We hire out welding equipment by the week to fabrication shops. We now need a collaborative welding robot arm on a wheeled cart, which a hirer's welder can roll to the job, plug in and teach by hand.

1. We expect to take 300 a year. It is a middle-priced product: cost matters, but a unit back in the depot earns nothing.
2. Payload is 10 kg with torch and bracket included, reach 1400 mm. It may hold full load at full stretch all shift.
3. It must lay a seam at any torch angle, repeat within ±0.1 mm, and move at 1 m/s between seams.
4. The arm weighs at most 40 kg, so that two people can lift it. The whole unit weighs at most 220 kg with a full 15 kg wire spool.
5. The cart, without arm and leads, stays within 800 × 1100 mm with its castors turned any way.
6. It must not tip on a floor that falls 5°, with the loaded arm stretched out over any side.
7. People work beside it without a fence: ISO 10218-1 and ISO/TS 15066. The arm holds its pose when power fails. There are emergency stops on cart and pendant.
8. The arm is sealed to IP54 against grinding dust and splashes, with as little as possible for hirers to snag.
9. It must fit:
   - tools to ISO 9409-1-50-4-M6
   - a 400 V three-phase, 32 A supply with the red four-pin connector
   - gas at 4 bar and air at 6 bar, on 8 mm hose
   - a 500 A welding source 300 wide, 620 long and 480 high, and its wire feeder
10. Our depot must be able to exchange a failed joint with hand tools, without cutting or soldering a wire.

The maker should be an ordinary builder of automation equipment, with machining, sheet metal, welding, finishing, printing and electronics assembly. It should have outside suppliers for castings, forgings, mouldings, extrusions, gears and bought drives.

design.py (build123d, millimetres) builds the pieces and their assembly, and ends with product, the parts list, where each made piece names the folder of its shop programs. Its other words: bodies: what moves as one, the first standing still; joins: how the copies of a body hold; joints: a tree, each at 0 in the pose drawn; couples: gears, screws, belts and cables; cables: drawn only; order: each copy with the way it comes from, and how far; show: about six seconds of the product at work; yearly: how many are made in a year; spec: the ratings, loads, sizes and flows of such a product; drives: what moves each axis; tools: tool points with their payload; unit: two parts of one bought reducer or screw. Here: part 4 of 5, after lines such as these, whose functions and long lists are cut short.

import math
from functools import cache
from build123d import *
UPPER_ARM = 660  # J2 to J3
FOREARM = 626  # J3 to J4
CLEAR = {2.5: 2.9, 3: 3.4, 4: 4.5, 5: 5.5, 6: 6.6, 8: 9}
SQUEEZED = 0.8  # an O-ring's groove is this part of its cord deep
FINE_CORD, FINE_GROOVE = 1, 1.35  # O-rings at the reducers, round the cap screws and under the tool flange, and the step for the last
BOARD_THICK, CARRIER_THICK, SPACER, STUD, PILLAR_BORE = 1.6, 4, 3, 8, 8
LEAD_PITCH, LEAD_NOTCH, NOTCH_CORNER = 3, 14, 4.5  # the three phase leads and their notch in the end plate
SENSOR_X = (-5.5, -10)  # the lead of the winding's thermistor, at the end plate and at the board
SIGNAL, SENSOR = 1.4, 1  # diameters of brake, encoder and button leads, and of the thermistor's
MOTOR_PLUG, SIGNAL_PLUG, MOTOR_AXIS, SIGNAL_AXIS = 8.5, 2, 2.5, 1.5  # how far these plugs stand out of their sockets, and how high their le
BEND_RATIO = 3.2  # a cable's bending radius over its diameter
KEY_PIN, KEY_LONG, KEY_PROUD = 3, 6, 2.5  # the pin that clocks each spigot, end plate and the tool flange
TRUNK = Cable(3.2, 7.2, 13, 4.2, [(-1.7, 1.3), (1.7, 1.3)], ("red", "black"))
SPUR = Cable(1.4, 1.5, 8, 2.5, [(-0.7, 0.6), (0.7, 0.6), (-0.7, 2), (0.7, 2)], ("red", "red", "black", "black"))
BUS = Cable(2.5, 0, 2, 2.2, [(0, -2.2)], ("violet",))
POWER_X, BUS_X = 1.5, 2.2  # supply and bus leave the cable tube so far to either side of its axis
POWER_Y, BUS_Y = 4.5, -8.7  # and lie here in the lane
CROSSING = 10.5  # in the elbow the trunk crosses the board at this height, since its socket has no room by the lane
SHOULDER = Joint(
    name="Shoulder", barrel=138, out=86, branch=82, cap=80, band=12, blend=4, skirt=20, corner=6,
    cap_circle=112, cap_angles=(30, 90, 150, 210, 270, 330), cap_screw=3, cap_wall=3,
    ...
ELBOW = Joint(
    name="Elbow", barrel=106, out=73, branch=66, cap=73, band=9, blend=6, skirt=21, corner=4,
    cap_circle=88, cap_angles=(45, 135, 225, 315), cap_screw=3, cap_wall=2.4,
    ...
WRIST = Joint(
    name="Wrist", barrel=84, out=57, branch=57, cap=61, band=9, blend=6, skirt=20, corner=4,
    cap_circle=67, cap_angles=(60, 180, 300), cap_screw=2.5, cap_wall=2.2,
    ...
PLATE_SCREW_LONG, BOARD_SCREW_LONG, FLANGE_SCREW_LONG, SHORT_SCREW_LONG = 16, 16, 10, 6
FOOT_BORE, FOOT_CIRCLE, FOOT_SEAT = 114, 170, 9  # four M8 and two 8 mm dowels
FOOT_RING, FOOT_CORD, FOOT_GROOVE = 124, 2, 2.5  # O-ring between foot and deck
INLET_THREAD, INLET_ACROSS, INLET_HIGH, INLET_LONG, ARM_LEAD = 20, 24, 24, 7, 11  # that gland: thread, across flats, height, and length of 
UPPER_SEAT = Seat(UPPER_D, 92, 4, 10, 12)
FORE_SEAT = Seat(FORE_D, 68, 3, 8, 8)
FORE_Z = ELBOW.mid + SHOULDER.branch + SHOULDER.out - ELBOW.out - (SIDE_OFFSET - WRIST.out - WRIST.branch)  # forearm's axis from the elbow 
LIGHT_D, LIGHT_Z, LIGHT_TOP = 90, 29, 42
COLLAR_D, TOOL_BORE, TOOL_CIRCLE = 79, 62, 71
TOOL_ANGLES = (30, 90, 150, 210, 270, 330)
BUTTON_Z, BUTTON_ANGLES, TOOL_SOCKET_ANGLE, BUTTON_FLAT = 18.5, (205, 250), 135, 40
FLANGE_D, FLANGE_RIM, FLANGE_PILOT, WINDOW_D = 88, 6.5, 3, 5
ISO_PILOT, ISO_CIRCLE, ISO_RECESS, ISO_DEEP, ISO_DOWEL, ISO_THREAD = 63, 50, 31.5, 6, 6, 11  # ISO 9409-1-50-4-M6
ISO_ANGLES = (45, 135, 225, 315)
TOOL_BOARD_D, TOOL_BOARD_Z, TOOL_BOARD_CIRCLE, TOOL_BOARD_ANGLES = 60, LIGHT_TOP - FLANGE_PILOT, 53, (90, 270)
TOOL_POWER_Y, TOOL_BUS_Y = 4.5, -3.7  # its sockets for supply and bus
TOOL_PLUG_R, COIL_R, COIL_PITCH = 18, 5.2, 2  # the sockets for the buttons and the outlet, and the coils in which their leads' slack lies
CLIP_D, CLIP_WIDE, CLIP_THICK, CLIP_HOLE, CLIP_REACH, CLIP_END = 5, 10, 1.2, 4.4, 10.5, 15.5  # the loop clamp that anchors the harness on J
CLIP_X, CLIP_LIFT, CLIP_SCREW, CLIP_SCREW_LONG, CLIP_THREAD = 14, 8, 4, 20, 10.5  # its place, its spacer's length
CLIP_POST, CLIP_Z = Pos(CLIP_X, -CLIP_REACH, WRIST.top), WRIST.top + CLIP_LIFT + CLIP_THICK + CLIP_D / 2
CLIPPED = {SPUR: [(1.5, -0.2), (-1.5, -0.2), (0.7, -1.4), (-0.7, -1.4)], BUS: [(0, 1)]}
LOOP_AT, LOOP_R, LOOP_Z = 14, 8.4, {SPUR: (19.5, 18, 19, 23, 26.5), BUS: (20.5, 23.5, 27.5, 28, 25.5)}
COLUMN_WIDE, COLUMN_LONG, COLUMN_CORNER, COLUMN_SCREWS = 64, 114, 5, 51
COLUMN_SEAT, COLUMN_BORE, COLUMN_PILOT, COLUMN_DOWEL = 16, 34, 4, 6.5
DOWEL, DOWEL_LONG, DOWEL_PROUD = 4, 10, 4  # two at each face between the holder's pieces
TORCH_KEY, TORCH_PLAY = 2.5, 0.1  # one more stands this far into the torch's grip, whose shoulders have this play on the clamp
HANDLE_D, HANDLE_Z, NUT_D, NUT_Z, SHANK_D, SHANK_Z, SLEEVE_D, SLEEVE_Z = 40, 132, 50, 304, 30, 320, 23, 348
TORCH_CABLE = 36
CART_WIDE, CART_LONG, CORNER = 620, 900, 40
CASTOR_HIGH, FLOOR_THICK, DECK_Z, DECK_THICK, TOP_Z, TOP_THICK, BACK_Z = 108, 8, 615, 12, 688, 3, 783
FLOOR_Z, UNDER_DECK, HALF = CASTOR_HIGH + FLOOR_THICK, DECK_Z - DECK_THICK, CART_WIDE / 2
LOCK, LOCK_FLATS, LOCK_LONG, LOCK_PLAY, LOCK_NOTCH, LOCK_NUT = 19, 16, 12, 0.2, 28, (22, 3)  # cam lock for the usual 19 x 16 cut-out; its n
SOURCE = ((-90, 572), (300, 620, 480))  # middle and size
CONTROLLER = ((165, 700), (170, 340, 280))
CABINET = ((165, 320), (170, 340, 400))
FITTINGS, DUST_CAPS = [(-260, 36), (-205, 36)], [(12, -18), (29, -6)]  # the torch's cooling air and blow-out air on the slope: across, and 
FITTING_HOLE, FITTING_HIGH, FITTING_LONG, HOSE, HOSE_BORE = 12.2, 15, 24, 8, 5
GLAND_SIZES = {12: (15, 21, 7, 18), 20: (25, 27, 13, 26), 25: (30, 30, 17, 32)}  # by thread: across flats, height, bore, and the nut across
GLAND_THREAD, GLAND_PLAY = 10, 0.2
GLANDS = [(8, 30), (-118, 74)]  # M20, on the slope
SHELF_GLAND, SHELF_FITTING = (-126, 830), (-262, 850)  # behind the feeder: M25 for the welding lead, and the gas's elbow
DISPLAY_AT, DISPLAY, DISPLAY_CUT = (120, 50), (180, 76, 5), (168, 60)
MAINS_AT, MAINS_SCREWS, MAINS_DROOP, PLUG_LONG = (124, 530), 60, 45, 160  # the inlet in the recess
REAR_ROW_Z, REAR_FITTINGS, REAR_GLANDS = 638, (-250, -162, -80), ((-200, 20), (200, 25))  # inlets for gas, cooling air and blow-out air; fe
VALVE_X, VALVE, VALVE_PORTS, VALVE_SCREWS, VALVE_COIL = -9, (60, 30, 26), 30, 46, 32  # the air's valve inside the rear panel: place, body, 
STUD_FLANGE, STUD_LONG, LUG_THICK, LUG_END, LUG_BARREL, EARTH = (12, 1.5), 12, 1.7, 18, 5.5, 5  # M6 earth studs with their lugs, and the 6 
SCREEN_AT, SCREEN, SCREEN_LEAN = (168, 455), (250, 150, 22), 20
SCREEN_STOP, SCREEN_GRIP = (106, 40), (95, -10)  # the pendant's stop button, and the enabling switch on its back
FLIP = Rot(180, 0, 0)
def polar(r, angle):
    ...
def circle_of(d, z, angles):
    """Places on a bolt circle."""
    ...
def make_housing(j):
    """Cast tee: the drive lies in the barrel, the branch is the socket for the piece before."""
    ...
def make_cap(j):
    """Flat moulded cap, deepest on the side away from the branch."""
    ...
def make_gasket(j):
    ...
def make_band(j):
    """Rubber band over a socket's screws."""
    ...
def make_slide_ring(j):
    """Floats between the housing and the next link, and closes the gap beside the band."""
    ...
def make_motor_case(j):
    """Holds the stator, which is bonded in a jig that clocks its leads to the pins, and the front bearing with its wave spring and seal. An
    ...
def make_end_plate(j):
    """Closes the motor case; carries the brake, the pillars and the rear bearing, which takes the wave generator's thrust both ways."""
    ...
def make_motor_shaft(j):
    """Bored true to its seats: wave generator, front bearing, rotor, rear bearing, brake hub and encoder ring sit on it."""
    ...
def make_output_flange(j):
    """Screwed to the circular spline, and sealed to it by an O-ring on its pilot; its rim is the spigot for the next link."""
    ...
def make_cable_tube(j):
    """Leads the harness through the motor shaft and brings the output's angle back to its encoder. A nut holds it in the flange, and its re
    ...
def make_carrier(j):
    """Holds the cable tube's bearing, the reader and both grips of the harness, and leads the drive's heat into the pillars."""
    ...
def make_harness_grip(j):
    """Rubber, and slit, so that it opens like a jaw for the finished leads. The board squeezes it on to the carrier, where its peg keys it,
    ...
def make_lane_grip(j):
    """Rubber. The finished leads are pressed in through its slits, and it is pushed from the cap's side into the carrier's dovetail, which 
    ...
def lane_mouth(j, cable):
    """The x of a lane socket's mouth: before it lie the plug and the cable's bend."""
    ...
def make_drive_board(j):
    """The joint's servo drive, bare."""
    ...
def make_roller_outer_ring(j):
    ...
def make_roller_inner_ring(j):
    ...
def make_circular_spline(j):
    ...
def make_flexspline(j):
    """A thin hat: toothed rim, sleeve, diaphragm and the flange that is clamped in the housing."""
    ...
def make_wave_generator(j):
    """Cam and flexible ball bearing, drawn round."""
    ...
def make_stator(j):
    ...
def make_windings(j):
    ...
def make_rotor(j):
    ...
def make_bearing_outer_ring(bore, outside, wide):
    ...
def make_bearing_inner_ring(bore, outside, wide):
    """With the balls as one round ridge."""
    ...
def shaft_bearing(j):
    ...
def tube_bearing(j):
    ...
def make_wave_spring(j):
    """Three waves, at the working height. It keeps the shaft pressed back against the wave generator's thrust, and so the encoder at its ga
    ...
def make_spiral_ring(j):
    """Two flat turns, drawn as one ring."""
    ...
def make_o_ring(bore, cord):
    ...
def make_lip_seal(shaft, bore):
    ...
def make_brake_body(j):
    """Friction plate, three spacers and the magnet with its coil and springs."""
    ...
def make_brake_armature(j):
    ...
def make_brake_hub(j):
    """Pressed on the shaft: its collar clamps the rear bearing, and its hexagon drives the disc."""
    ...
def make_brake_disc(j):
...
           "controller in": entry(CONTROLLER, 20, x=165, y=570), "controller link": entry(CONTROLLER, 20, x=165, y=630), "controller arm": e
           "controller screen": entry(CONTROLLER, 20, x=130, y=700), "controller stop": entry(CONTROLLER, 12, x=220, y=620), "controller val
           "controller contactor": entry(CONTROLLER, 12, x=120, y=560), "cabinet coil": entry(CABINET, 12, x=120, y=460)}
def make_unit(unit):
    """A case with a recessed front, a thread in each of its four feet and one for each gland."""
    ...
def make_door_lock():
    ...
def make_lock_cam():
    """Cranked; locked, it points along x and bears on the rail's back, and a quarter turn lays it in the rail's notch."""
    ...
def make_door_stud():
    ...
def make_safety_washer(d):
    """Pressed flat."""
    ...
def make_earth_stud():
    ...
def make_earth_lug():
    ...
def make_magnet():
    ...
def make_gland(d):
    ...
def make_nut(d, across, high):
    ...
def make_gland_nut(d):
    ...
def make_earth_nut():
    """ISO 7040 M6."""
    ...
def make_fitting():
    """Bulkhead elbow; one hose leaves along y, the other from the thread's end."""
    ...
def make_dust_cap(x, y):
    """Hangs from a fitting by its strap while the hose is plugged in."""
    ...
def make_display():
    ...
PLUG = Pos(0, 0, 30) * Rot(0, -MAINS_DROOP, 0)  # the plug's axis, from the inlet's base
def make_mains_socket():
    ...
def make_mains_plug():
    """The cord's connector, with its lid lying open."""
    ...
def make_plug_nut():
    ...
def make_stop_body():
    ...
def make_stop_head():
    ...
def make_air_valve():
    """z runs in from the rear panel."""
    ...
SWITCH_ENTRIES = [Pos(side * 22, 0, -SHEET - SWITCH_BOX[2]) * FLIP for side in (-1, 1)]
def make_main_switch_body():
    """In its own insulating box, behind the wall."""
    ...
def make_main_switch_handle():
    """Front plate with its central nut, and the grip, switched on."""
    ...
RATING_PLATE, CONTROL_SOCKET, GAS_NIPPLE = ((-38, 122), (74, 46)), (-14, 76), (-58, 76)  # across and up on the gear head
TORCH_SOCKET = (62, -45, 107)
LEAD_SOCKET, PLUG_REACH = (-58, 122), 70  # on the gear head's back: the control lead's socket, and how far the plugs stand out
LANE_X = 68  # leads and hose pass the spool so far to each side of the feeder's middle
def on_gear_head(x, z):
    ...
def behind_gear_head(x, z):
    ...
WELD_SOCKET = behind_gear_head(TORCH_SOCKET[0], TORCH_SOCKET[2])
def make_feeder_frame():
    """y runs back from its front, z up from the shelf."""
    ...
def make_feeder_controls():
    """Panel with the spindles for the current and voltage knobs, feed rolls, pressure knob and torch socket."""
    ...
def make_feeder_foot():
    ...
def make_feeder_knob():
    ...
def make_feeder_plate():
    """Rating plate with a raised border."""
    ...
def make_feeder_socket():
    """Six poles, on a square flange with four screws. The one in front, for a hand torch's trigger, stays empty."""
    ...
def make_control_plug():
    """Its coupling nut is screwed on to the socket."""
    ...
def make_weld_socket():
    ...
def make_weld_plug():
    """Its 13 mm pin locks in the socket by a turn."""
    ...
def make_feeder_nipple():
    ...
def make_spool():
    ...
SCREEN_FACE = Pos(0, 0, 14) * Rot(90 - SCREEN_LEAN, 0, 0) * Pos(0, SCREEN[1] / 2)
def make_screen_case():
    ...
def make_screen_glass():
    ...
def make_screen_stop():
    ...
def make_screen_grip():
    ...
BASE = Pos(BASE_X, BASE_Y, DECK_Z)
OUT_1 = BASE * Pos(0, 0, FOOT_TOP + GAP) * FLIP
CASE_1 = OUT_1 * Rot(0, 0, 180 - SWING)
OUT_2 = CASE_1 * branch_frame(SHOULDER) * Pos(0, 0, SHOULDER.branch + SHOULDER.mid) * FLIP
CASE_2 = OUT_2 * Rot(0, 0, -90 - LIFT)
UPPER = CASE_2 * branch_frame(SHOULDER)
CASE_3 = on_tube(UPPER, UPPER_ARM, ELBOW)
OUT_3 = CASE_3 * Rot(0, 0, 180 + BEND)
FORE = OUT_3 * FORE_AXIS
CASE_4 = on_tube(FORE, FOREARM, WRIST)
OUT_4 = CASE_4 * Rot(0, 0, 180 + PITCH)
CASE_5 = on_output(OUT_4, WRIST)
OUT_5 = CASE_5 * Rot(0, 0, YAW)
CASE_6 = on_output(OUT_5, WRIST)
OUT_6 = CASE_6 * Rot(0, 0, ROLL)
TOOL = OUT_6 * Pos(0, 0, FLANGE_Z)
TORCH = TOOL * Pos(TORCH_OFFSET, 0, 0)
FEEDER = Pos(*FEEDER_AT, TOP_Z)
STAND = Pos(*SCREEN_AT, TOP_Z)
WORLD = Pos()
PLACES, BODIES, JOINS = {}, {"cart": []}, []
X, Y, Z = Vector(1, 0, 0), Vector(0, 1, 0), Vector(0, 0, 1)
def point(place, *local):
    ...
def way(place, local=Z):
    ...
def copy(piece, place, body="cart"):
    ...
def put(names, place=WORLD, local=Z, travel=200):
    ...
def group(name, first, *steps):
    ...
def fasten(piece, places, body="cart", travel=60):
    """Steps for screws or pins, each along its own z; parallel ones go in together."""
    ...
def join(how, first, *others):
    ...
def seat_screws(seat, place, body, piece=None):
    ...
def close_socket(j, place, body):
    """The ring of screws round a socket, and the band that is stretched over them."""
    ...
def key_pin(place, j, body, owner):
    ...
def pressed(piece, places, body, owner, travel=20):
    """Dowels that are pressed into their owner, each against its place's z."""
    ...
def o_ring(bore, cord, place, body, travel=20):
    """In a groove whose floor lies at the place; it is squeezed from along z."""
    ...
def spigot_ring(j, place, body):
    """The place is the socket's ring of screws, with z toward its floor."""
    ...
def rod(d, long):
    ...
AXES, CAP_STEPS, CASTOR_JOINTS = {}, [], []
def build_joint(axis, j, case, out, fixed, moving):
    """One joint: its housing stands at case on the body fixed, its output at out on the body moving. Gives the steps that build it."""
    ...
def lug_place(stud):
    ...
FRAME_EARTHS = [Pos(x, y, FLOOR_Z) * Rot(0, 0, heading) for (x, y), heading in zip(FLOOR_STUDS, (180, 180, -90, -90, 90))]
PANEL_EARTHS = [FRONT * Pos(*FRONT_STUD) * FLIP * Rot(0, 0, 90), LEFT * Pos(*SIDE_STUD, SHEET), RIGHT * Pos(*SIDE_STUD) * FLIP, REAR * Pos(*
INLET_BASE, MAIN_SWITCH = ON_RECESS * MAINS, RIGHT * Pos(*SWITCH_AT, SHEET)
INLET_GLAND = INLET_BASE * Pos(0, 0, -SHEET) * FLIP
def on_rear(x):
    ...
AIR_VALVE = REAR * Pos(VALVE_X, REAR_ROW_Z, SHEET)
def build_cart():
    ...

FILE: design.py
def build_arm():
    foot, cone, upper = copy("Foot", BASE), copy("Shoulder cone", UPPER, "upper arm"), copy("Upper arm tube", UPPER, "upper arm")
    bend, fore, sleeve = copy("Forearm bend", OUT_3, "forearm"), copy("Forearm tube", FORE, "forearm"), copy("Wrist sleeve", FORE, "forearm")
    dowels = [copy("Base dowel", Pos(x, y, DECK_Z - 8)) for x, y in BASE_DOWELS]
    join("press", "Deck-1", *dowels)
    join("glue", cone, upper)  # retaining compound seals the three long laps and takes up their play
    join("glue", fore, bend, sleeve)
    foot_ring = o_ring(FOOT_RING, FOOT_CORD, BASE * Pos(0, 0, SQUEEZED * FOOT_CORD) * FLIP, "cart")
    steps = [put(dowels, travel=20), group("foot", foot, put(copy("Base gland", BASE * INLET), BASE * INLET, Z, 40), foot_ring), put("@foot", travel=30),
             *fasten(rod(8, 20), [Pos(x, y, DECK_Z + FOOT_SEAT) for x, y in BASE_SCREWS])]

    steps += [build_joint("J1", SHOULDER, CASE_1, OUT_1, "shoulder", "cart"), put("@J1", travel=40), *close_socket(SHOULDER, OUT_1 * Pos(0, 0, SHOULDER.mid), "cart")]
    steps += [build_joint("J2", SHOULDER, CASE_2, OUT_2, "upper arm", "shoulder"), put("@J2", CASE_2, -Z, 40), *close_socket(SHOULDER, OUT_2 * Pos(0, 0, SHOULDER.mid), "shoulder")]
    first, last = UPPER * Pos(0, 0, SHOULDER.branch), UPPER * Pos(0, 0, UPPER_ARM - ELBOW.branch)
    steps += [group("upper arm", cone, key_pin(first, SHOULDER, "upper arm", cone), put(upper, UPPER, Z, 40), *seat_screws(UPPER_SEAT, UPPER * UPPER_SCREWS, "upper arm"), key_pin(last, ELBOW, "upper arm", upper),
                    spigot_ring(SHOULDER, first * FLIP, "upper arm"), spigot_ring(ELBOW, last, "upper arm")),
              put("@upper arm", UPPER, Z, 40), *close_socket(SHOULDER, first, "upper arm")]
    steps += [build_joint("J3", ELBOW, CASE_3, OUT_3, "upper arm", "forearm"), put("@J3", UPPER, Z, 40), *close_socket(ELBOW, last, "upper arm")]
    last = FORE * Pos(0, 0, FOREARM - WRIST.branch)
    steps += [group("forearm", bend, put(fore, FORE, Z, 40), put(sleeve, FORE, Z, 40), *(step for place in FORE_SCREWS for step in seat_screws(FORE_SEAT, FORE * place, "forearm", "Forearm screw")),
                    key_pin(last, WRIST, "forearm", sleeve), spigot_ring(WRIST, last, "forearm")),
              put("@forearm", OUT_3, Z, 40), *close_socket(ELBOW, OUT_3 * Pos(0, 0, ELBOW.mid), "forearm")]
    steps += [build_joint("J4", WRIST, CASE_4, OUT_4, "forearm", "wrist 1"), put("@J4", FORE, Z, 40), *close_socket(WRIST, last, "forearm")]
    steps += [build_joint("J5", WRIST, CASE_5, OUT_5, "wrist 1", "wrist 2"), put("@J5", OUT_4, Z, 40), *close_socket(WRIST, OUT_4 * Pos(0, 0, WRIST.mid), "wrist 1")]
    steps += [build_joint("J6", WRIST, CASE_6, OUT_6, "wrist 2", "tool"), put("@J6", OUT_5, Z, 40), *close_socket(WRIST, OUT_5 * Pos(0, 0, WRIST.mid), "wrist 2")]

    body, ring, flange = (copy(piece, OUT_6, "tool") for piece in ("Tool body", "Light ring", "Tool flange"))
    join("glue", body, ring)
    clip = OUT_6 * CLIP_POST * Pos(0, 0, CLIP_LIFT)
    buttons = [put([copy("Button body", OUT_6 * spot, "tool"), copy("Button plunger", OUT_6 * spot, "tool")], OUT_6 * spot, Z, 30) for spot in BUTTONS]
    steps += [group("tool body", body, *buttons, *fasten("Tool socket", [OUT_6 * TOOL_SOCKET], "tool"), put(ring, OUT_6, Z, 20),
                    *pressed("Key pin", [OUT_6 * TOOL_PIN * Pos(0, 0, KEY_PROUD - KEY_LONG)], "tool", body)), put("@tool body", OUT_6, Z, 30),
              *fasten("Clip spacer", [OUT_6 * CLIP_POST], "tool"), *fasten("Harness clip", [clip], "tool"), *fasten(rod(CLIP_SCREW, CLIP_SCREW_LONG), [clip * Pos(0, 0, 2 * CLIP_THICK)], "tool"),
              *close_socket(WRIST, OUT_6 * Pos(0, 0, WRIST.mid), "tool"), o_ring(TOOL_BORE, FINE_CORD, OUT_6 * Pos(0, 0, LIGHT_TOP - SQUEEZED * FINE_CORD), "tool"),
              group("tool flange", flange, put(copy("Tool board", OUT_6 * Pos(0, 0, TOOL_BOARD_Z) * FLIP, "tool"), OUT_6, -Z, 20),
                    *fasten(rod(2.5, SHORT_SCREW_LONG), [OUT_6 * spot * FLIP for spot in circle_of(TOOL_BOARD_CIRCLE, TOOL_BOARD_Z - BOARD_THICK, TOOL_BOARD_ANGLES)], "tool")),
              put("@tool flange", OUT_6, Z, 30), *fasten(rod(3, FLANGE_SCREW_LONG), [OUT_6 * spot for spot in circle_of(TOOL_CIRCLE, LIGHT_TOP + FLANGE_RIM - 3.3, TOOL_ANGLES)], "tool")]
    return steps + CAP_STEPS


def build_outfit():
    """Torch holder, torch, straps and screen."""
    column, plate, arm, clamp, cap = (copy(piece, TOOL, "tool") for piece in ("Torch column", "Torch plate", "Torch arm", "Torch clamp", "Clamp cap"))
    dowel = copy("Tool dowel", TOOL * Pos(ISO_CIRCLE / 2, 0, COLUMN_DOWEL) * FLIP, "tool")
    torch = [copy("Torch body", TORCH, "tool"), copy("Torch neck", TORCH, "tool"), copy("Torch nozzle", TORCH * NOZZLE, "tool")]
    join("press", column, dowel)
    join("clamp", torch[0], clamp, cap)

    def dowels(owner, places, proud=DOWEL_PROUD):
        return pressed("Holder dowel", [TOOL * place * Pos(0, 0, proud - DOWEL_LONG) for place in places], "tool", owner)

    steps = [group("column", column, put(dowel, TOOL, -Z, 20), *dowels(column, COLUMN_PINS)), put("@column", TOOL, Z, 20),
             *fasten(rod(6, 25), [TOOL * spot for spot in circle_of(ISO_CIRCLE, COLUMN_SEAT, ISO_ANGLES)], "tool", 140),
             group("holder", arm, *dowels(arm, ROOT_PINS), put(plate, TOOL, -Z, 20), *fasten(rod(6, 16), [TOOL * Pos(x, y, COLUMN_LONG + 6.5) * FLIP for x, y in ROOT_PLACES], "tool")), put("@holder", TOOL, Z, 20),
             *fasten(rod(5, 16), [TOOL * Pos(x, y, PLATE_TOP - 5.5) for x, y in CORNER_SCREWS], "tool", 30),
             group("clamp", clamp, *dowels(clamp, ARM_PINS), *dowels(clamp, [TORCH_PIN], TORCH_KEY)), put("@clamp", TOOL, X, 20),
             *fasten(rod(5, 20), [TOOL * place * Pos(0, 0, -5.5) for place in ARM_PLACES], "tool", 30), put(torch, TOOL, X, 60), put(cap, TOOL, X, 40),
             *fasten(rod(6, 30), [TOOL * place * Pos(0, 0, -6.5) for place in CLAMP_PLACES], "tool")]
    straps = [copy("Upper arm strap", UPPER, "upper arm"), copy("Forearm strap", FORE, "forearm")]
    join("tie", straps[0], "Shoulder cone-1")  # both straps close by hook and loop
    join("tie", straps[1], "Forearm tube-1")
    screen = [copy("Screen case", STAND), copy("Screen glass", STAND), copy("Screen stop button", STAND * SCREEN_FACE * Pos(*SCREEN_STOP)),
              copy("Screen enabling switch", STAND * SCREEN_FACE * Pos(*SCREEN_GRIP, -SCREEN[2]) * FLIP)]
    join("rests", screen[0], "Top-1")
    return steps + [{"put": [strap], "in_place": "tied"} for strap in straps] + [put(screen, travel=120)]


ORDER = build_cart() + build_arm() + build_outfit()

# ================================================================ cables
def via(body, place, spot, heading):
    return [body, point(place, *spot), way(place, Vector(*heading).normalized())]


def lane_end(axis, kind, k):
    """A core from a drive board's outer socket, through the lane grip, down the lane and out of the branch."""
    a = AXES[axis]
    j, turn, (u, v) = a["size"], kind.turn, kind.bundle[k]
    mouth, x, y, z = lane_mouth(j, kind), j.lane + kind.core / 2, (BUS_Y if kind is BUS else POWER_Y) + kind.row[k], j.parts_z - kind.axis
    points, middle = [((mouth, y, z), X)], (j.case / 2 + j.room) / 2 + u
    if mouth < 0:
        points += [((mouth + kind.plug, y, z), X), ((turn, y, j.parts_z - CROSSING), X)]
        z = j.parts_z - CROSSING
    points += [((x - turn, y, z), X), ((x, y, z + turn), Z), ((x, y, j.carrier_z + CARRIER_THICK), Z), ((middle, v, j.cross - u - turn), Z), ((middle + turn, v, j.cross - u), X)]
    return [via(a["fixed"], a["case"], *p) for p in points]


def tube_end(axis, kind, k, beyond=False):
    """A core from a drive board's inner socket through the grip and the cable tube to the flange, or on out of it."""
    a = AXES[axis]
    j, z = a["size"], a["size"].parts_z - kind.axis
    spot, across, mouth = (Vector(-j.side * BUS_X, 0), -Y, j.bus_r) if kind is BUS else (Vector(j.side * POWER_X, kind.row[k]), j.side * X, kind.turn + kind.plug)
    points = [(spot + across * mouth + Z * z, -across), (spot + across * kind.turn + Z * z, -across), (spot + Z * (z + kind.turn), Z), (spot + Z * j.code_z, Z)]
    return [via(a["fixed"], a["case"], *p) for p in points] + [via(a["moving"], a["case"], (*kind.bundle[k], z), Z) for z in (j.ring_z, j.tube_z + 2)[:1 + beyond]]


def backward(points):
    return [[body, spot, [-v for v in heading]] for body, spot, heading in points[::-1]]


def cable(d, colour, points):
    return {"d": d, "finish": f"{colour} rubber", "through": points}


def to_elbow(kind, k):
    """A core of the arm's lead, from the base gland from board to board as far as the elbow."""
    inlet = [via("cart", BASE * INLET, (*kind.bundle[k], z), -Z) for z in (-INLET_LONG, -40)]
    return [inlet + backward(tube_end("J1", kind, k, True)), lane_end("J1", kind, k) + backward(tube_end("J2", kind, k)), lane_end("J2", kind, k) + backward(lane_end("J3", kind, k))]


def coiled(place, middle, r, heights, sense=1):
    """Points a quarter turn apart on slack that lies in the tool body. They start on the coil's +y side, or, turning the other way, on its -y side."""
    points = []
    for k, z in enumerate(heights):
        angle, near = sense * 90 * (k + 1), heights[max(k - 1, 0):k + 2]
        climb = (near[-1] - near[0]) / (len(near) - 1)
        points.append(via("tool", place, Vector(*middle, z) + Vector(polar(r, angle)), (*polar(math.pi * r / 2, angle + sense * 90), climb)))
    return points


def tool_end(kind, k):
    """A core from J6's cable tube through the clip, which takes its twist, and through its loop up to the tool board."""
    (y, z), side, turn, plug = CLIPPED[kind][k], -1 if kind is BUS else 1, kind.turn, TOOL_BOARD_Z - BOARD_THICK - 6
    level, end = kind.bundle[k][1] + CLIP_Z + z - WRIST.tube_z - 2, CLIP_X + CLIP_WIDE / 2
    clip = [((level, y, CLIP_Z + z), X), ((end, y, CLIP_Z + z), X), ((end + BUS.turn - 1.5 * (kind is SPUR) - y, side * BUS.turn, CLIP_Z + z - 1), side * Y)]
    row, socket = kind.row[k], TOOL_BUS_Y if kind is BUS else TOOL_POWER_Y
    rise = [((row, socket + side * turn, plug - turn), -side * Y), ((row, socket, plug), Z)]
    loop = coiled(OUT_6, (LOOP_AT, side * LOOP_AT), LOOP_R - y, [height + z for height in LOOP_Z[kind]], side)
    return [*(via("tool", OUT_6, *p) for p in clip), *loop, *(via("tool", OUT_6, *p) for p in rise)]


def to_tool(kind, k):
    """And from there to the tool board."""
    u, v = kind.bundle[k]
    bend = [via("forearm", OUT_3, (45, v, FORE_Z - u), X), via("forearm", FORE, (u, v, FOREARM - 120), Z)]
    return [tube_end("J3", kind, k, True) + bend + backward(lane_end("J4", kind, k)), tube_end("J4", kind, k) + backward(lane_end("J5", kind, k)),
            tube_end("J5", kind, k) + backward(lane_end("J6", kind, k)), tube_end("J6", kind, k, True) + tool_end(kind, k)]


def harness():
    """Each run is crimped and tested on the bench, and has a plug at both ends. It is fed plug first through its joint's cable tube, laid into the slit guard and grips, and unplugs at the next board,
    so a joint comes off with its own run. Only for the wrists' 9 mm tubes the Nano-Fit housing is clicked on to the crimped contacts afterwards, with the joint still on the bench."""
    return [cable(kind.core, colour, points) for kind, run in ((TRUNK, to_elbow), (SPUR, to_tool), (BUS, to_elbow), (BUS, to_tool)) for k, colour in enumerate(kind.colours) for points in run(kind, k)]


def joint_leads(axis):
    """Three phases, and the leads of the winding's thermistor, the brake and the encoder."""
    a = AXES[axis]
    j, leads, turn = a["size"], [], BEND_RATIO * SIGNAL

    def lead(d, colour, x, side, *points):
        """After its points it comes through the board's notch and turns into its plug."""
        bend, z, plug = (BEND_RATIO * d, j.parts_z - MOTOR_AXIS, MOTOR_PLUG) if side > 0 and d > SENSOR else (turn, j.parts_z - SIGNAL_AXIS, SIGNAL_PLUG)
        points += (((x, side * j.lead_r, z + bend), -Z), ((x, side * (j.lead_r - bend), z), -side * Y), ((x, side * (j.lead_r - bend - plug), z), -side * Y))
        leads.append(cable(d, colour, [via(a["fixed"], a["case"], *p) for p in points]))

    coil, past = j.stator / 2 - j.rim - 2, j.brake / 2 + 3
    for x, colour in zip((-LEAD_PITCH, 0, LEAD_PITCH), ("black", "brown", "grey")):
        lead(j.wire, colour, x, 1, ((x, coil, j.coil_z), -Z), ((x, past, j.brake_z - 4), -Z))
    lead(SENSOR, "yellow", SENSOR_X[1], 1, ((SENSOR_X[0], coil + 1, j.coil_z), -Z), ((SENSOR_X[0], past, j.brake_z - 4), -Z))
    for x, colour, r, z in ((2, "blue", j.brake / 2, j.brake_z - j.brake_long + 3), (-2, "white", j.reader / 2, j.carrier_z + BOARD_THICK / 2)):
        lead(SIGNAL, colour, x, -1, ((x, -r, z), -Y), ((x, turn - j.lead_r, z), -Y), ((x, -j.lead_r, z - turn), -Z))
    return leads


def laid(d, colour, *points):
    """A free cable. A bare place belongs to the cart, and there the cable runs parallel to the line between its neighbours."""
    spots = [Vector(p[1] if isinstance(p, list) else p) for p in points]
    ways = [spots[min(k + 1, len(spots) - 1)] - spots[max(k - 1, 0)] for k in range(len(spots))]
    return cable(d, colour, [p if isinstance(p, list) else via("cart", WORLD, p, w) for p, w in zip(points, ways)])


def at(spot, heading, place=WORLD):
    return via("cart", place, spot, heading)


def through_gland(size, place):
    return at((0, 0, -GLAND_THREAD), Z, place), at((0, 0, GLAND_SIZES[size][1]), Z, place)


def out_of(size, place):
    """From the floor of a gland's thread to its mouth."""
    return [at((0, 0, -GLAND_THREAD - 1), Z, place), at((0, 0, GLAND_SIZES[size][1]), Z, place)]


def leave(name):
    return out_of(*ENTRIES[name][1:])


def reach(name):
    return backward(leave(name))


def lug(stud):
    return at((LUG_END, 0, LUG_BARREL / 2), X, lug_place(stud))


def tool_leads():
    """From the two buttons and the socket, each pair through two turns of slack, to the tool board."""
    leads, heights = [], [BUTTON_Z + COIL_PITCH * k / 4 for k in range(8)]
    for angle, tail in [*((a, 16) for a in BUTTON_ANGLES), (TOOL_SOCKET_ANGLE, 12)]:
        place = OUT_6 * Rot(0, 0, angle)
        for y, colour in ((-SIGNAL / 2, "yellow"), (SIGNAL / 2, "black")):
            leads.append(cable(SIGNAL, colour, [via("tool", place, (BUTTON_FLAT - tail, y, BUTTON_Z), -X), *coiled(place, (TOOL_PLUG_R - 1, -COIL_R), COIL_R + y, heights),
                                                via("tool", place, (TOOL_PLUG_R + y, 0, TOOL_BOARD_Z - BOARD_THICK - 4), Z)]))
    return leads


def past_spool(start, socket, reach):
    """From behind the feeder, between spool and side plate, to a plug or nipple on the gear head's back."""
    return [at(start, -Y, FEEDER), at((start[0], 200, socket.position.Z), -Y, FEEDER), at((0, 0, reach), -Z, FEEDER * socket)]


def mains_cables():
    """Cord, inlet, main switch, cabinet, and from there source and controller; and the earth of the frame and of each panel."""
    switch_in, switch_out = (out_of(25, MAIN_SWITCH * place) for place in SWITCH_ENTRIES)
    slack = [(-237, 40, 200), (-232, 95, 165), (-190, 90, 135)], [(-280, 370, 240), (-270, 350, 160)], [(280, 370, 240), (275, 350, 160)], [(265, 880, 370), (277, 830, 260), (277, 780, 150)]
    return [
        laid(16, "black", at((0, 0, PLUG_LONG), Z, INLET_BASE * PLUG), (-410, 124, 338), (-350, 130, 168), (-335, 175, 58), (-375, 255, 8), (-411, 390, 8), (-394, 580, 8), (-335, 690, 8), (-150, 690, 8), (-100, 1000, 8)),
        laid(16, "black", *out_of(25, INLET_GLAND), *backward(switch_in)),
        laid(16, "black", *switch_out, (40, 142, 556), (-40, 165, 500), (-20, 205, 430), *reach("cabinet in")),
        laid(16, "black", *leave("cabinet out"), at((0, 175, 240), -X), *reach("source in")),
        laid(8, "black", *leave("cabinet 230 V"), at((165, 505, 590), Y), *reach("controller in")),
        laid(EARTH, "#a6c030", *leave("cabinet earth"), (-10, 160, 160), (-35, 115, 130), *backward([lug(FRAME_EARTHS[0])])),
        *(laid(EARTH, "#a6c030", lug(panel), *loop, *backward([lug(frame)])) for panel, loop, frame in zip(PANEL_EARTHS, slack, FRAME_EARTHS[1:]))]


def control_cables():
    """Arm, screen, stop button, contactor, air valve, source, display and feeder."""
    above = FLOOR_Z + SOURCE[1][2]
    arm_gland, screen_gland = (through_gland(20, ON_SLOPE * Pos(*spot)) for spot in GLANDS)
    return [
        laid(ARM_LEAD, "grey", *leave("controller arm"), (195, 600, above), (70, 420, above + 20), at((8, 310, above + 22), -Y), *arm_gland, at((6, 192, 657), (0, -1, -0.55)), at((20, 104, DECK_Z + 9), (0.45, -1, -0.05)),
             *(at((0, 0, z), -Z, BASE * INLET) for z in (INLET_HIGH, -INLET_LONG))),
        laid(8, "black", *leave("controller screen"), (110, 660, above + 30), (10, 540, above + 45), (-118, 420, above + 35), *screen_gland, (-100, 262, 728), (-75, 320, 733), (0, 470, TOP_Z + 8), at((-75, 40, 8), X, STAND)),
        laid(5, "black", *leave("controller stop"), (245, 690, 530), at((0, 0, -47), Z, STOP_PLACE)),
        laid(6, "black", *leave("controller contactor"), at((120, 520, 590), -Y), *reach("cabinet coil")),
        laid(4, "black", *leave("controller valve"), (110, 850, above - 20), at((VALVE[0] / 2 + VALVE_COIL, 0, VALVE[2] / 2), -X, AIR_VALVE)),
        laid(8, "black", *leave("controller link"), *reach("source link")),
        laid(4, "black", *leave("source display"), (40, 420, above + 55), (100, 350, above + 25), at((*DISPLAY_AT, -22), Z, ON_SLOPE)),
        laid(12, "#27507c", *leave("source feeder"), at((-200, 745, above + 70), Y), *through_gland(REAR_GLANDS[0][1], on_rear(REAR_GLANDS[0][0])), (-215, 985, 548), (-270, 960, 408), (-338, 895, 408), (-345, 865, 568),
             (-336, 850, 680), at((-290, 830, 752), (0.7, -0.45, 0.5)), *past_spool((-LANE_X, 335, 85), behind_gear_head(*LEAD_SOCKET), PLUG_REACH))]

def welding_cables():
    """The welding current out and back, and gas and air from the rear panel to the torch."""
    above = FLOOR_Z + SOURCE[1][2]
    slope = [ON_SLOPE * Pos(*spot) for spot in FITTINGS]
    cooling, blow = (at((0, FITTING_LONG, FITTING_HIGH), -Y, place) for place in slope)
    gas_in, cooling_in, blow_in = (at((0, 0, -12), -Z, on_rear(x)) for x in REAR_FITTINGS)
    valve_in, valve_out = (at((side * VALVE_PORTS / 2, 0, VALVE[2]), Z, AIR_VALVE) for side in (-1, 1))
    upper, lower, right = (at(Vector(TORCH_SOCKET) + Vector(x, 8, z), heading, FEEDER) for x, z, heading in ((-16, 15, (-1, -0.2, 0.3)), (-21, 6, (-1, -0.4, 0.3)), (12, 18, (0.5, -0.5, 1))))
    return [
        laid(16, "black", *leave("source plus"), *through_gland(25, Pos(*SHELF_GLAND, TOP_Z)), *past_spool((LANE_X, 325, WELD_SOCKET.position.Z), WELD_SOCKET, PLUG_REACH)),
        laid(TORCH_CABLE, "black", at(TORCH_SOCKET, -Y, FEEDER), (-105, 190, 733), (-98, 10, 658), (-100, -150, 433), (-28, -260, 341), (86, -360, 443), (121, -410, 601), (164, -450, 839),
             via("forearm", FORE * STRAP_EYE, (0, 0, -20), Z), via("forearm", FORE * STRAP_EYE, (0, 0, 20), Z), via("wrist 2", TORCH, (18, 45, -150), (0, -0.05, 1)),
             via("tool", TORCH, (8, 14, 10), (-0.05, -0.2, 1)), via("tool", TORCH, (0, 0, HANDLE_Z), Z)),
        laid(16, "black", *leave("source minus"), (170, 785, 590), *through_gland(REAR_GLANDS[1][1], on_rear(REAR_GLANDS[1][0])), (230, 1010, 508), (340, 920, 108), (385, 650, 8), (385, 300, 8), (440, 170, 24), (540, 130, 24),
             (570, 240, 8), (490, 250, 8), (455, 130, 8), (540, 75, 8), (654, 131, 8), (759, 290, 8)),
        laid(HOSE, "#4a86c8", gas_in, at((0, 0, -12), Z, ON_SHELF)),
        laid(HOSE, "#4a86c8", at((0, FITTING_LONG, FITTING_HIGH), Y, ON_SHELF), *past_spool((-LANE_X, 335, 26), behind_gear_head(*GAS_NIPPLE), 16)),
        laid(HOSE, "#4a86c8", upper, (-253, 368, 826), (-333, 358, 813), at((-373, 350, 770), (-0.1, -0.1, -1)), at((-342, 342, 737), (1, 0, -0.1)), (-285, 350, 738), at((0, 0, 16), -Z, FEEDER * on_gear_head(*GAS_NIPPLE))),
        laid(HOSE, "#4a86c8", blow_in, at(((REAR_FITTINGS[2] + VALVE_X - VALVE_PORTS / 2) / 2, CART_LONG - 56, REAR_ROW_Z), X), *backward([valve_in])),
        *(laid(HOSE, "#4a86c8", *start, (x, 620, above + 20), at((place.position.X, 350, above + 20), -Y), at((0, 0, -12), Z, place))
          for start, x, place in zip(([cooling_in], [valve_out, (-20, 770, above + 30)]), REAR_FITTINGS[1:], slope)),
        laid(HOSE, "#4a86c8", lower, (-258, 356, 818), at((-335, 335, 813), (-1, -0.25, -0.15)), at((-364, 322, 783), (0, -0.3, -1)), (-344, 313, 755), (-275, 305, 725), cooling),
        laid(HOSE, "#4a86c8", right, at((-90, 366, 828), (0.7, -0.7, -0.25)), (-76, 345, 777), (-115, 332, 722), (-180, 312, 705), blow)]


CABLES = harness() + [lead for axis in AXES for lead in joint_leads(axis)] + tool_leads() + mains_cables() + control_cables() + welding_cables()


def pose(*angles):
    return dict(zip(AXES, angles))


SHOW = [{"move": pose(9, -2, -4, -3, -3, 9), "seconds": 0.7, "steady": True}, {"move": pose(17, -6, -11, -8, -5, 16), "seconds": 0.7, "steady": True},
        {"move": pose(24, -10, -20, -14, -7, 23), "seconds": 0.7, "steady": True}, {"move": pose(24, -1, -26, -29, -7, 23), "seconds": 0.5},
        {"move": pose(-33, 9, -15, -24, 11, -90), "seconds": 1.2}, {"move": pose(-33, -4, -7, -3, 11, -90), "seconds": 0.5},
        {"move": pose(-33, -4, -7, -3, 11, 90), "seconds": 1.5, "steady": True}, {"move": pose(0, 12, -6, -18, 0, 0), "seconds": 0.9}, {"move": pose(0, 0, 0, 0, 0, 0), "seconds": 0.4}]


if __name__ == "__main__":
    assembly = Compound(children=[
        PLACES["Floor"][0] * make_floor(),  # Floor-1
        *[place * make_deck_post() for place in PLACES["Deck post"]],  # Deck post
        *[place * make_rear_post() for place in PLACES["Rear post"]],  # Rear post
        PLACES["Nose wall"][0] * make_nose_wall(),  # Nose wall-1
        PLACES["Recess"][0] * make_recess(),  # Recess-1
        PLACES["Deck"][0] * make_deck(),  # Deck-1
        PLACES["Top"][0] * make_top(),  # Top-1
        *[place * make_side_frame() for place in PLACES["Side frame"]],  # Side frame
        *[place * make_earth_stud() for place in PLACES["Earth stud"]],  # Earth stud
        *[place * make_earth_lug() for place in PLACES["Earth lug"]],  # Earth lug
        *[place * make_earth_nut() for place in PLACES["Earth nut"]],  # Earth nut
        *[place * make_rail() for place in PLACES["Rail"]],  # Rail
        *[place * make_magnet() for place in PLACES["Door magnet"]],  # Door magnet
        *[place * make_castor_plate() for place in PLACES["Castor plate"]],  # Castor plate
        *[place * make_castor_fork() for place in PLACES["Castor fork"]],  # Castor fork
        *[place * make_castor_wheel() for place in PLACES["Castor wheel"]],  # Castor wheel
        *[place * make_safety_washer(8) for place in PLACES["Safety washer M8"]],  # Safety washer M8
        PLACES["Mains socket"][0] * make_mains_socket(),  # Mains socket-1
        PLACES["Mains plug"][0] * make_mains_plug(),  # Mains plug-1
        PLACES["Plug nut"][0] * make_plug_nut(),  # Plug nut-1
        *[place * make_gland(25) for place in PLACES["Gland M25"]],  # Gland M25
        PLACES["Main switch body"][0] * make_main_switch_body(),  # Main switch body-1
        PLACES["Main switch handle"][0] * make_main_switch_handle(),  # Main switch handle-1
        *[place * make_fitting() for place in PLACES["Hose fitting"]],  # Hose fitting
        PLACES["Red dust cap"][0] * make_dust_cap(*DUST_CAPS[0]),  # Red dust cap-1
        *[place * make_nut(12, 17, 5) for place in PLACES["Fitting nut"]],  # Fitting nut
        PLACES["Black dust cap"][0] * make_dust_cap(*DUST_CAPS[1]),  # Black dust cap-1
        *[place * make_gland(20) for place in PLACES["Gland M20"]],  # Gland M20
        *[place * make_gland_nut(20) for place in PLACES["Gland nut M20"]],  # Gland nut M20
        *[place * make_gland_nut(25) for place in PLACES["Gland nut M25"]],  # Gland nut M25
        PLACES["Display"][0] * make_display(),  # Display-1
        PLACES["Hose clip"][0] * make_clip(HOSE, CLEAR[5]),  # Hose clip-1
        PLACES["Switch cabinet"][0] * make_unit(CABINET),  # Switch cabinet-1
        *[place * make_gland(12) for place in PLACES["Gland M12"]],  # Gland M12
        PLACES["Controller"][0] * make_unit(CONTROLLER),  # Controller-1
        PLACES["Welding source"][0] * make_unit(SOURCE),  # Welding source-1
        PLACES["Rear panel"][0] * make_rear_panel(),  # Rear panel-1
        PLACES["Air valve"][0] * make_air_valve(),  # Air valve-1
        PLACES["Stop button body"][0] * make_stop_body(),  # Stop button body-1
        PLACES["Stop button head"][0] * make_stop_head(),  # Stop button head-1
        PLACES["Stop button nut"][0] * make_nut(22, 27, 6),  # Stop button nut-1
        *[place * make_safety_washer(5) for place in PLACES["Safety washer M5"]],  # Safety washer M5
        PLACES["Front door"][0] * make_front_door(),  # Front door-1
        *[place * make_door_lock() for place in PLACES["Door lock"]],  # Door lock
        *[place * make_nut(LOCK, *LOCK_NUT) for place in PLACES["Lock nut"]],  # Lock nut
        *[place * make_lock_cam() for place in PLACES["Lock cam"]],  # Lock cam
        *[place * make_door_stud() for place in PLACES["Door stud"]],  # Door stud
        *[place * make_side_door() for place in PLACES["Side door"]],  # Side door
        PLACES["Foot"][0] * make_foot(),  # Foot-1
        PLACES["Shoulder cone"][0] * make_shoulder_cone(),  # Shoulder cone-1
        PLACES["Upper arm tube"][0] * make_upper_arm_tube(),  # Upper arm tube-1
        PLACES["Forearm bend"][0] * make_forearm_bend(),  # Forearm bend-1
        PLACES["Forearm tube"][0] * make_forearm_tube(),  # Forearm tube-1
        PLACES["Wrist sleeve"][0] * make_wrist_sleeve(),  # Wrist sleeve-1
        PLACES["O-ring 124x2"][0] * make_o_ring(124, 2),  # O-ring 124x2-1
        PLACES["Base gland"][0] * make_base_gland(),  # Base gland-1
        *[place * make_housing(SHOULDER) for place in PLACES["Shoulder housing"]],  # Shoulder housing
        *[place * make_motor_case(SHOULDER) for place in PLACES["Shoulder motor case"]],  # Shoulder motor case
        *[place * make_end_plate(SHOULDER) for place in PLACES["Shoulder end plate"]],  # Shoulder end plate
        *[place * make_cap(SHOULDER) for place in PLACES["Shoulder cap"]],  # Shoulder cap
        *[place * make_motor_shaft(SHOULDER) for place in PLACES["Shoulder motor shaft"]],  # Shoulder motor shaft
        *[place * make_rotor(SHOULDER) for place in PLACES["Shoulder rotor"]],  # Shoulder rotor
        *[place * make_wave_generator(SHOULDER) for place in PLACES["Shoulder wave generator"]],  # Shoulder wave generator
        *[place * make_brake_hub(SHOULDER) for place in PLACES["Shoulder brake hub"]],  # Shoulder brake hub
        *[place * make_brake_disc(SHOULDER) for place in PLACES["Shoulder brake disc"]],  # Shoulder brake disc
        *[place * make_motor_code_ring(SHOULDER) for place in PLACES["Shoulder motor encoder ring"]],  # Shoulder motor encoder ring
        *[place * make_stator(SHOULDER) for place in PLACES["Shoulder stator"]],  # Shoulder stator
        *[place * make_windings(SHOULDER) for place in PLACES["Shoulder windings"]],  # Shoulder windings
        *[place * make_flexspline(SHOULDER) for place in PLACES["Shoulder flexspline"]],  # Shoulder flexspline
        *[place * make_roller_outer_ring(SHOULDER) for place in PLACES["Shoulder roller outer ring"]],  # Shoulder roller outer ring
        *[place * make_brake_body(SHOULDER) for place in PLACES["Shoulder brake magnet"]],  # Shoulder brake magnet
        *[place * make_brake_armature(SHOULDER) for place in PLACES["Shoulder brake armature"]],  # Shoulder brake armature
        *[place * make_slide_ring(SHOULDER) for place in PLACES["Shoulder slide ring"]],  # Shoulder slide ring
        *[place * make_circular_spline(SHOULDER) for place in PLACES["Shoulder circular spline"]],  # Shoulder circular spline
        *[place * make_roller_inner_ring(SHOULDER) for place in PLACES["Shoulder roller inner ring"]],  # Shoulder roller inner ring
        *[place * make_output_flange(SHOULDER) for place in PLACES["Shoulder output flange"]],  # Shoulder output flange
        *[place * make_cable_tube(SHOULDER) for place in PLACES["Shoulder cable tube"]],  # Shoulder cable tube
        *[place * make_output_code_ring(SHOULDER) for place in PLACES["Shoulder output encoder ring"]],  # Shoulder output encoder ring
        *[place * make_bearing_inner_ring(*shaft_bearing(SHOULDER)) for place in PLACES["Shoulder bearing inner ring"]],  # Shoulder bearing inner ring
        *[place * make_bearing_inner_ring(*tube_bearing(SHOULDER)) for place in PLACES["Shoulder tube bearing inner ring"]],  # Shoulder tube bearing inner ring
        *[place * make_bearing_outer_ring(*shaft_bearing(SHOULDER)) for place in PLACES["Shoulder bearing outer ring"]],  # Shoulder bearing outer ring
        *[place * make_bearing_outer_ring(*tube_bearing(SHOULDER)) for place in PLACES["Shoulder tube bearing outer ring"]],  # Shoulder tube bearing outer ring
        *[place * make_wave_spring(SHOULDER) for place in PLACES["Shoulder wave spring"]],  # Shoulder wave spring
        *[place * make_spiral_ring(SHOULDER) for place in PLACES["Shoulder spiral ring"]],  # Shoulder spiral ring
        *[place * make_lip_seal(SHOULDER.journal, SHOULDER.seal) for place in PLACES["Shoulder shaft seal"]],  # Shoulder shaft seal
        *[place * make_lip_seal(SHOULDER.spline, SHOULDER.ring) for place in PLACES["Shoulder output seal"]],  # Shoulder output seal
        *[place * make_lip_seal(SHOULDER.nose, SHOULDER.nose_seal) for place in PLACES["Shoulder nose seal"]],  # Shoulder nose seal
        *[place * make_nut(SHOULDER.tube_seat, *SHOULDER.nut) for place in PLACES["Shoulder tube nut"]],  # Shoulder tube nut
        *[place * make_cable_guard(SHOULDER) for place in PLACES["Shoulder cable guard"]],  # Shoulder cable guard
        *[place * make_code_reader(SHOULDER) for place in PLACES["Shoulder encoder reader"]],  # Shoulder encoder reader
        *[place * make_carrier(SHOULDER) for place in PLACES["Shoulder carrier plate"]],  # Shoulder carrier plate
        *[place * make_harness_grip(SHOULDER) for place in PLACES["Shoulder harness grip"]],  # Shoulder harness grip
        *[place * make_lane_grip(SHOULDER) for place in PLACES["Shoulder lane grip"]],  # Shoulder lane grip
        *[place * make_shim(SHOULDER.tube_seat) for place in PLACES["Shoulder tube shim"]],  # Shoulder tube shim
        *[place * make_shim(SHOULDER.pillar_shim) for place in PLACES["Shoulder pillar shim"]],  # Shoulder pillar shim
        *[place * make_gap_pad(SHOULDER) for place in PLACES["Shoulder gap pad"]],  # Shoulder gap pad
        *[place * make_drive_board(SHOULDER) for place in PLACES["Shoulder drive board"]],  # Shoulder drive board
        *[place * make_gasket(SHOULDER) for place in PLACES["Shoulder gasket"]],  # Shoulder gasket
        *[place * make_limiter(3) for place in PLACES["Limiter M3"]],  # Limiter M3
        *[place * make_o_ring(4.5, 1) for place in PLACES["O-ring 4.5x1"]],  # O-ring 4.5x1
        *[place * make_o_ring(82, 1) for place in PLACES["O-ring 82x1"]],  # O-ring 82x1
        *[place * make_o_ring(109, 1) for place in PLACES["O-ring 109x1"]],  # O-ring 109x1
        *[place * make_pillar(SHOULDER.small, SHOULDER.pillar) for place in PLACES["Shoulder pillar"]],  # Shoulder pillar
        *[place * make_o_ring(120, 1.5) for place in PLACES["O-ring 120x1.5"]],  # O-ring 120x1.5
        *[place * make_spacer(SHOULDER.small) for place in PLACES["Shoulder spacer"]],  # Shoulder spacer
        *[place * make_band(SHOULDER) for place in PLACES["Shoulder band"]],  # Shoulder band
        *[place * make_o_ring(91, 1.5) for place in PLACES["O-ring 91x1.5"]],  # O-ring 91x1.5
        PLACES["Elbow housing"][0] * make_housing(ELBOW),  # Elbow housing-1
        PLACES["Elbow motor case"][0] * make_motor_case(ELBOW),  # Elbow motor case-1
        PLACES["Elbow end plate"][0] * make_end_plate(ELBOW),  # Elbow end plate-1
        PLACES["Elbow cap"][0] * make_cap(ELBOW),  # Elbow cap-1
        PLACES["Elbow motor shaft"][0] * make_motor_shaft(ELBOW),  # Elbow motor shaft-1
        PLACES["Elbow rotor"][0] * make_rotor(ELBOW),  # Elbow rotor-1
        PLACES["Elbow wave generator"][0] * make_wave_generator(ELBOW),  # Elbow wave generator-1
        PLACES["Elbow brake hub"][0] * make_brake_hub(ELBOW),  # Elbow brake hub-1
        PLACES["Elbow brake disc"][0] * make_brake_disc(ELBOW),  # Elbow brake disc-1
        PLACES["Elbow motor encoder ring"][0] * make_motor_code_ring(ELBOW),  # Elbow motor encoder ring-1
        PLACES["Elbow stator"][0] * make_stator(ELBOW),  # Elbow stator-1
        PLACES["Elbow windings"][0] * make_windings(ELBOW),  # Elbow windings-1
        PLACES["Elbow flexspline"][0] * make_flexspline(ELBOW),  # Elbow flexspline-1
        PLACES["Elbow roller outer ring"][0] * make_roller_outer_ring(ELBOW),  # Elbow roller outer ring-1
        PLACES["Elbow brake magnet"][0] * make_brake_body(ELBOW),  # Elbow brake magnet-1
        PLACES["Elbow brake armature"][0] * make_brake_armature(ELBOW),  # Elbow brake armature-1
        PLACES["Elbow slide ring"][0] * make_slide_ring(ELBOW),  # Elbow slide ring-1
        PLACES["Elbow circular spline"][0] * make_circular_spline(ELBOW),  # Elbow circular spline-1
        PLACES["Elbow roller inner ring"][0] * make_roller_inner_ring(ELBOW),  # Elbow roller inner ring-1
        PLACES["Elbow output flange"][0] * make_output_flange(ELBOW),  # Elbow output flange-1
        PLACES["Elbow cable tube"][0] * make_cable_tube(ELBOW),  # Elbow cable tube-1
        PLACES["Elbow output encoder ring"][0] * make_output_code_ring(ELBOW),  # Elbow output encoder ring-1
        *[place * make_bearing_inner_ring(*shaft_bearing(ELBOW)) for place in PLACES["Elbow bearing inner ring"]],  # Elbow bearing inner ring
        PLACES["Elbow tube bearing inner ring"][0] * make_bearing_inner_ring(*tube_bearing(ELBOW)),  # Elbow tube bearing inner ring-1
        *[place * make_bearing_outer_ring(*shaft_bearing(ELBOW)) for place in PLACES["Elbow bearing outer ring"]],  # Elbow bearing outer ring
        PLACES["Elbow tube bearing outer ring"][0] * make_bearing_outer_ring(*tube_bearing(ELBOW)),  # Elbow tube bearing outer ring-1
        PLACES["Elbow wave spring"][0] * make_wave_spring(ELBOW),  # Elbow wave spring-1
        PLACES["Elbow spiral ring"][0] * make_spiral_ring(ELBOW),  # Elbow spiral ring-1
        PLACES["Elbow shaft seal"][0] * make_lip_seal(ELBOW.journal, ELBOW.seal),  # Elbow shaft seal-1
        PLACES["Elbow output seal"][0] * make_lip_seal(ELBOW.spline, ELBOW.ring),  # Elbow output seal-1
        PLACES["Elbow nose seal"][0] * make_lip_seal(ELBOW.nose, ELBOW.nose_seal),  # Elbow nose seal-1
        PLACES["Elbow tube nut"][0] * make_nut(ELBOW.tube_seat, *ELBOW.nut),  # Elbow tube nut-1
        PLACES["Elbow cable guard"][0] * make_cable_guard(ELBOW),  # Elbow cable guard-1
        PLACES["Elbow encoder reader"][0] * make_code_reader(ELBOW),  # Elbow encoder reader-1
        PLACES["Elbow carrier plate"][0] * make_carrier(ELBOW),  # Elbow carrier plate-1
        PLACES["Elbow harness grip"][0] * make_harness_grip(ELBOW),  # Elbow harness grip-1
        PLACES["Elbow lane grip"][0] * make_lane_grip(ELBOW),  # Elbow lane grip-1
        PLACES["Elbow tube shim"][0] * make_shim(ELBOW.tube_seat),  # Elbow tube shim-1
        *[place * make_shim(ELBOW.pillar_shim) for place in PLACES["Elbow pillar shim"]],  # Elbow pillar shim
        *[place * make_gap_pad(ELBOW) for place in PLACES["Elbow gap pad"]],  # Elbow gap pad
        PLACES["Elbow drive board"][0] * make_drive_board(ELBOW),  # Elbow drive board-1
        PLACES["Elbow gasket"][0] * make_gasket(ELBOW),  # Elbow gasket-1
        PLACES["O-ring 64x1"][0] * make_o_ring(64, 1),  # O-ring 64x1-1
        PLACES["O-ring 83x1"][0] * make_o_ring(83, 1),  # O-ring 83x1-1
        *[place * make_pillar(ELBOW.small, ELBOW.pillar) for place in PLACES["Elbow pillar"]],  # Elbow pillar
        *[place * make_spacer(ELBOW.small) for place in PLACES["Elbow spacer"]],  # Elbow spacer
        *[place * make_band(ELBOW) for place in PLACES["Elbow band"]],  # Elbow band
        *[place * make_o_ring(69, 1.5) for place in PLACES["O-ring 69x1.5"]],  # O-ring 69x1.5
        *[place * make_housing(WRIST) for place in PLACES["Wrist housing"]],  # Wrist housing
        *[place * make_motor_case(WRIST) for place in PLACES["Wrist motor case"]],  # Wrist motor case
        *[place * make_end_plate(WRIST) for place in PLACES["Wrist end plate"]],  # Wrist end plate
        *[place * make_cap(WRIST) for place in PLACES["Wrist cap"]],  # Wrist cap
        *[place * make_motor_shaft(WRIST) for place in PLACES["Wrist motor shaft"]],  # Wrist motor shaft
        *[place * make_rotor(WRIST) for place in PLACES["Wrist rotor"]],  # Wrist rotor
        *[place * make_wave_generator(WRIST) for place in PLACES["Wrist wave generator"]],  # Wrist wave generator
        *[place * make_brake_hub(WRIST) for place in PLACES["Wrist brake hub"]],  # Wrist brake hub
        *[place * make_brake_disc(WRIST) for place in PLACES["Wrist brake disc"]],  # Wrist brake disc
        *[place * make_motor_code_ring(WRIST) for place in PLACES["Wrist motor encoder ring"]],  # Wrist motor encoder ring
        *[place * make_stator(WRIST) for place in PLACES["Wrist stator"]],  # Wrist stator
        *[place * make_windings(WRIST) for place in PLACES["Wrist windings"]],  # Wrist windings
        *[place * make_flexspline(WRIST) for place in PLACES["Wrist flexspline"]],  # Wrist flexspline
        *[place * make_roller_outer_ring(WRIST) for place in PLACES["Wrist roller outer ring"]],  # Wrist roller outer ring
        *[place * make_brake_body(WRIST) for place in PLACES["Wrist brake magnet"]],  # Wrist brake magnet
        *[place * make_brake_armature(WRIST) for place in PLACES["Wrist brake armature"]],  # Wrist brake armature
        *[place * make_slide_ring(WRIST) for place in PLACES["Wrist slide ring"]],  # Wrist slide ring
        *[place * make_circular_spline(WRIST) for place in PLACES["Wrist circular spline"]],  # Wrist circular spline
        *[place * make_roller_inner_ring(WRIST) for place in PLACES["Wrist roller inner ring"]],  # Wrist roller inner ring
        *[place * make_output_flange(WRIST) for place in PLACES["Wrist output flange"]],  # Wrist output flange
        *[place * make_cable_tube(WRIST) for place in PLACES["Wrist cable tube"]],  # Wrist cable tube
        *[place * make_output_code_ring(WRIST) for place in PLACES["Wrist output encoder ring"]],  # Wrist output encoder ring
        *[place * make_bearing_inner_ring(*shaft_bearing(WRIST)) for place in PLACES["Wrist bearing inner ring"]],  # Wrist bearing inner ring
        *[place * make_bearing_inner_ring(*tube_bearing(WRIST)) for place in PLACES["Wrist tube bearing inner ring"]],  # Wrist tube bearing inner ring
        *[place * make_bearing_outer_ring(*shaft_bearing(WRIST)) for place in PLACES["Wrist bearing outer ring"]],  # Wrist bearing outer ring
        *[place * make_bearing_outer_ring(*tube_bearing(WRIST)) for place in PLACES["Wrist tube bearing outer ring"]],  # Wrist tube bearing outer ring
        *[place * make_wave_spring(WRIST) for place in PLACES["Wrist wave spring"]],  # Wrist wave spring
        *[place * make_spiral_ring(WRIST) for place in PLACES["Wrist spiral ring"]],  # Wrist spiral ring
        *[place * make_lip_seal(WRIST.journal, WRIST.seal) for place in PLACES["Wrist shaft seal"]],  # Wrist shaft seal
        *[place * make_lip_seal(WRIST.spline, WRIST.ring) for place in PLACES["Wrist output seal"]],  # Wrist output seal
        *[place * make_lip_seal(WRIST.nose, WRIST.nose_seal) for place in PLACES["Wrist nose seal"]],  # Wrist nose seal
        *[place * make_nut(WRIST.tube_seat, *WRIST.nut) for place in PLACES["Wrist tube nut"]],  # Wrist tube nut
        *[place * make_cable_guard(WRIST) for place in PLACES["Wrist cable guard"]],  # Wrist cable guard
        *[place * make_code_reader(WRIST) for place in PLACES["Wrist encoder reader"]],  # Wrist encoder reader
        *[place * make_carrier(WRIST) for place in PLACES["Wrist carrier plate"]],  # Wrist carrier plate
        *[place * make_harness_grip(WRIST) for place in PLACES["Wrist harness grip"]],  # Wrist harness grip
        *[place * make_lane_grip(WRIST) for place in PLACES["Wrist lane grip"]],  # Wrist lane grip
        *[place * make_shim(WRIST.tube_seat) for place in PLACES["Wrist tube shim"]],  # Wrist tube shim
        *[place * make_shim(WRIST.pillar_shim) for place in PLACES["Wrist pillar shim"]],  # Wrist pillar shim
        *[place * make_gap_pad(WRIST) for place in PLACES["Wrist gap pad"]],  # Wrist gap pad
        *[place * make_drive_board(WRIST) for place in PLACES["Wrist drive board"]],  # Wrist drive board
        *[place * make_gasket(WRIST) for place in PLACES["Wrist gasket"]],  # Wrist gasket
        *[place * make_limiter(2.5) for place in PLACES["Limiter M2.5"]],  # Limiter M2.5
        *[place * make_o_ring(4, 1) for place in PLACES["O-ring 4x1"]],  # O-ring 4x1
        *[place * make_o_ring(44, 1) for place in PLACES["O-ring 44x1"]],  # O-ring 44x1
        *[place * make_o_ring(61, 1) for place in PLACES["O-ring 61x1"]],  # O-ring 61x1
        *[place * make_pillar(WRIST.small, WRIST.pillar) for place in PLACES["Wrist pillar"]],  # Wrist pillar
        *[place * make_spacer(WRIST.small) for place in PLACES["Wrist spacer"]],  # Wrist spacer
        *[place * make_band(WRIST) for place in PLACES["Wrist band"]],  # Wrist band
        PLACES["Tool body"][0] * make_tool_body(),  # Tool body-1
        PLACES["Light ring"][0] * make_light_ring(),  # Light ring-1
        PLACES["Tool flange"][0] * make_tool_flange(),  # Tool flange-1
        *[place * make_button_body() for place in PLACES["Button body"]],  # Button body
        *[place * make_button_plunger() for place in PLACES["Button plunger"]],  # Button plunger
        PLACES["Tool socket"][0] * make_tool_socket(),  # Tool socket-1
        PLACES["O-ring 62x1"][0] * make_o_ring(62, 1),  # O-ring 62x1-1
        PLACES["Tool board"][0] * make_tool_board(),  # Tool board-1
        PLACES["Clip spacer"][0] * make_spacer(CLIP_SCREW, CLIP_LIFT),  # Clip spacer-1
        PLACES["Harness clip"][0] * make_clip(),  # Harness clip-1
        PLACES["Torch column"][0] * make_torch_column(),  # Torch column-1
        PLACES["Torch plate"][0] * make_torch_plate(),  # Torch plate-1
        PLACES["Torch arm"][0] * make_torch_arm(),  # Torch arm-1
        PLACES["Torch clamp"][0] * make_torch_clamp(),  # Torch clamp-1
        PLACES["Clamp cap"][0] * make_clamp_cap(),  # Clamp cap-1
        PLACES["Torch body"][0] * make_torch_body(),  # Torch body-1
        PLACES["Torch neck"][0] * make_torch_neck(),  # Torch neck-1
        PLACES["Torch nozzle"][0] * make_torch_nozzle(),  # Torch nozzle-1
        PLACES["Upper arm strap"][0] * make_upper_strap(),  # Upper arm strap-1
        PLACES["Forearm strap"][0] * make_forearm_strap(),  # Forearm strap-1
        PLACES["Feeder frame"][0] * make_feeder_frame(),  # Feeder frame-1
        PLACES["Feeder controls"][0] * make_feeder_controls(),  # Feeder controls-1
        PLACES["Feeder plate"][0] * make_feeder_plate(),  # Feeder plate-1
        PLACES["Feeder socket"][0] * make_feeder_socket(),  # Feeder socket-1
        PLACES["Feeder control socket"][0] * make_feeder_socket(),  # Feeder control socket-1
        *[place * make_feeder_nipple() for place in PLACES["Feeder nipple"]],  # Feeder nipple
        PLACES["Feeder control plug"][0] * make_control_plug(),  # Feeder control plug-1
        PLACES["Feeder welding socket"][0] * make_weld_socket(),  # Feeder welding socket-1
        PLACES["Feeder welding plug"][0] * make_weld_plug(),  # Feeder welding plug-1
        *[place * make_feeder_knob() for place in PLACES["Feeder knob"]],  # Feeder knob
        PLACES["Wire spool"][0] * make_spool(),  # Wire spool-1
        PLACES["Screen case"][0] * make_screen_case(),  # Screen case-1
        PLACES["Screen glass"][0] * make_screen_glass(),  # Screen glass-1
        PLACES["Screen stop button"][0] * make_screen_stop(),  # Screen stop button-1
        PLACES["Screen enabling switch"][0] * make_screen_grip(),  # Screen enabling switch-1
        *[place * make_feeder_foot() for place in PLACES["Feeder foot"]],  # Feeder foot
        *[place * make_button_screw(8, 12) for place in PLACES["Button screw M8x12"]],  # Button screw M8x12
        *[place * make_button_screw(5, 12) for place in PLACES["Button screw M5x12"]],  # Button screw M5x12
        *[place * make_button_screw(8, 20) for place in PLACES["Button screw M8x20"]],  # Button screw M8x20
        *[place * make_button_screw(5, 8) for place in PLACES["Button screw M5x8"]],  # Button screw M5x8
        *[place * make_dowel(8, 16) for place in PLACES["Base dowel"]],  # Base dowel
        *[place * make_cap_screw(8, 20) for place in PLACES["Screw M8x20"]],  # Screw M8x20
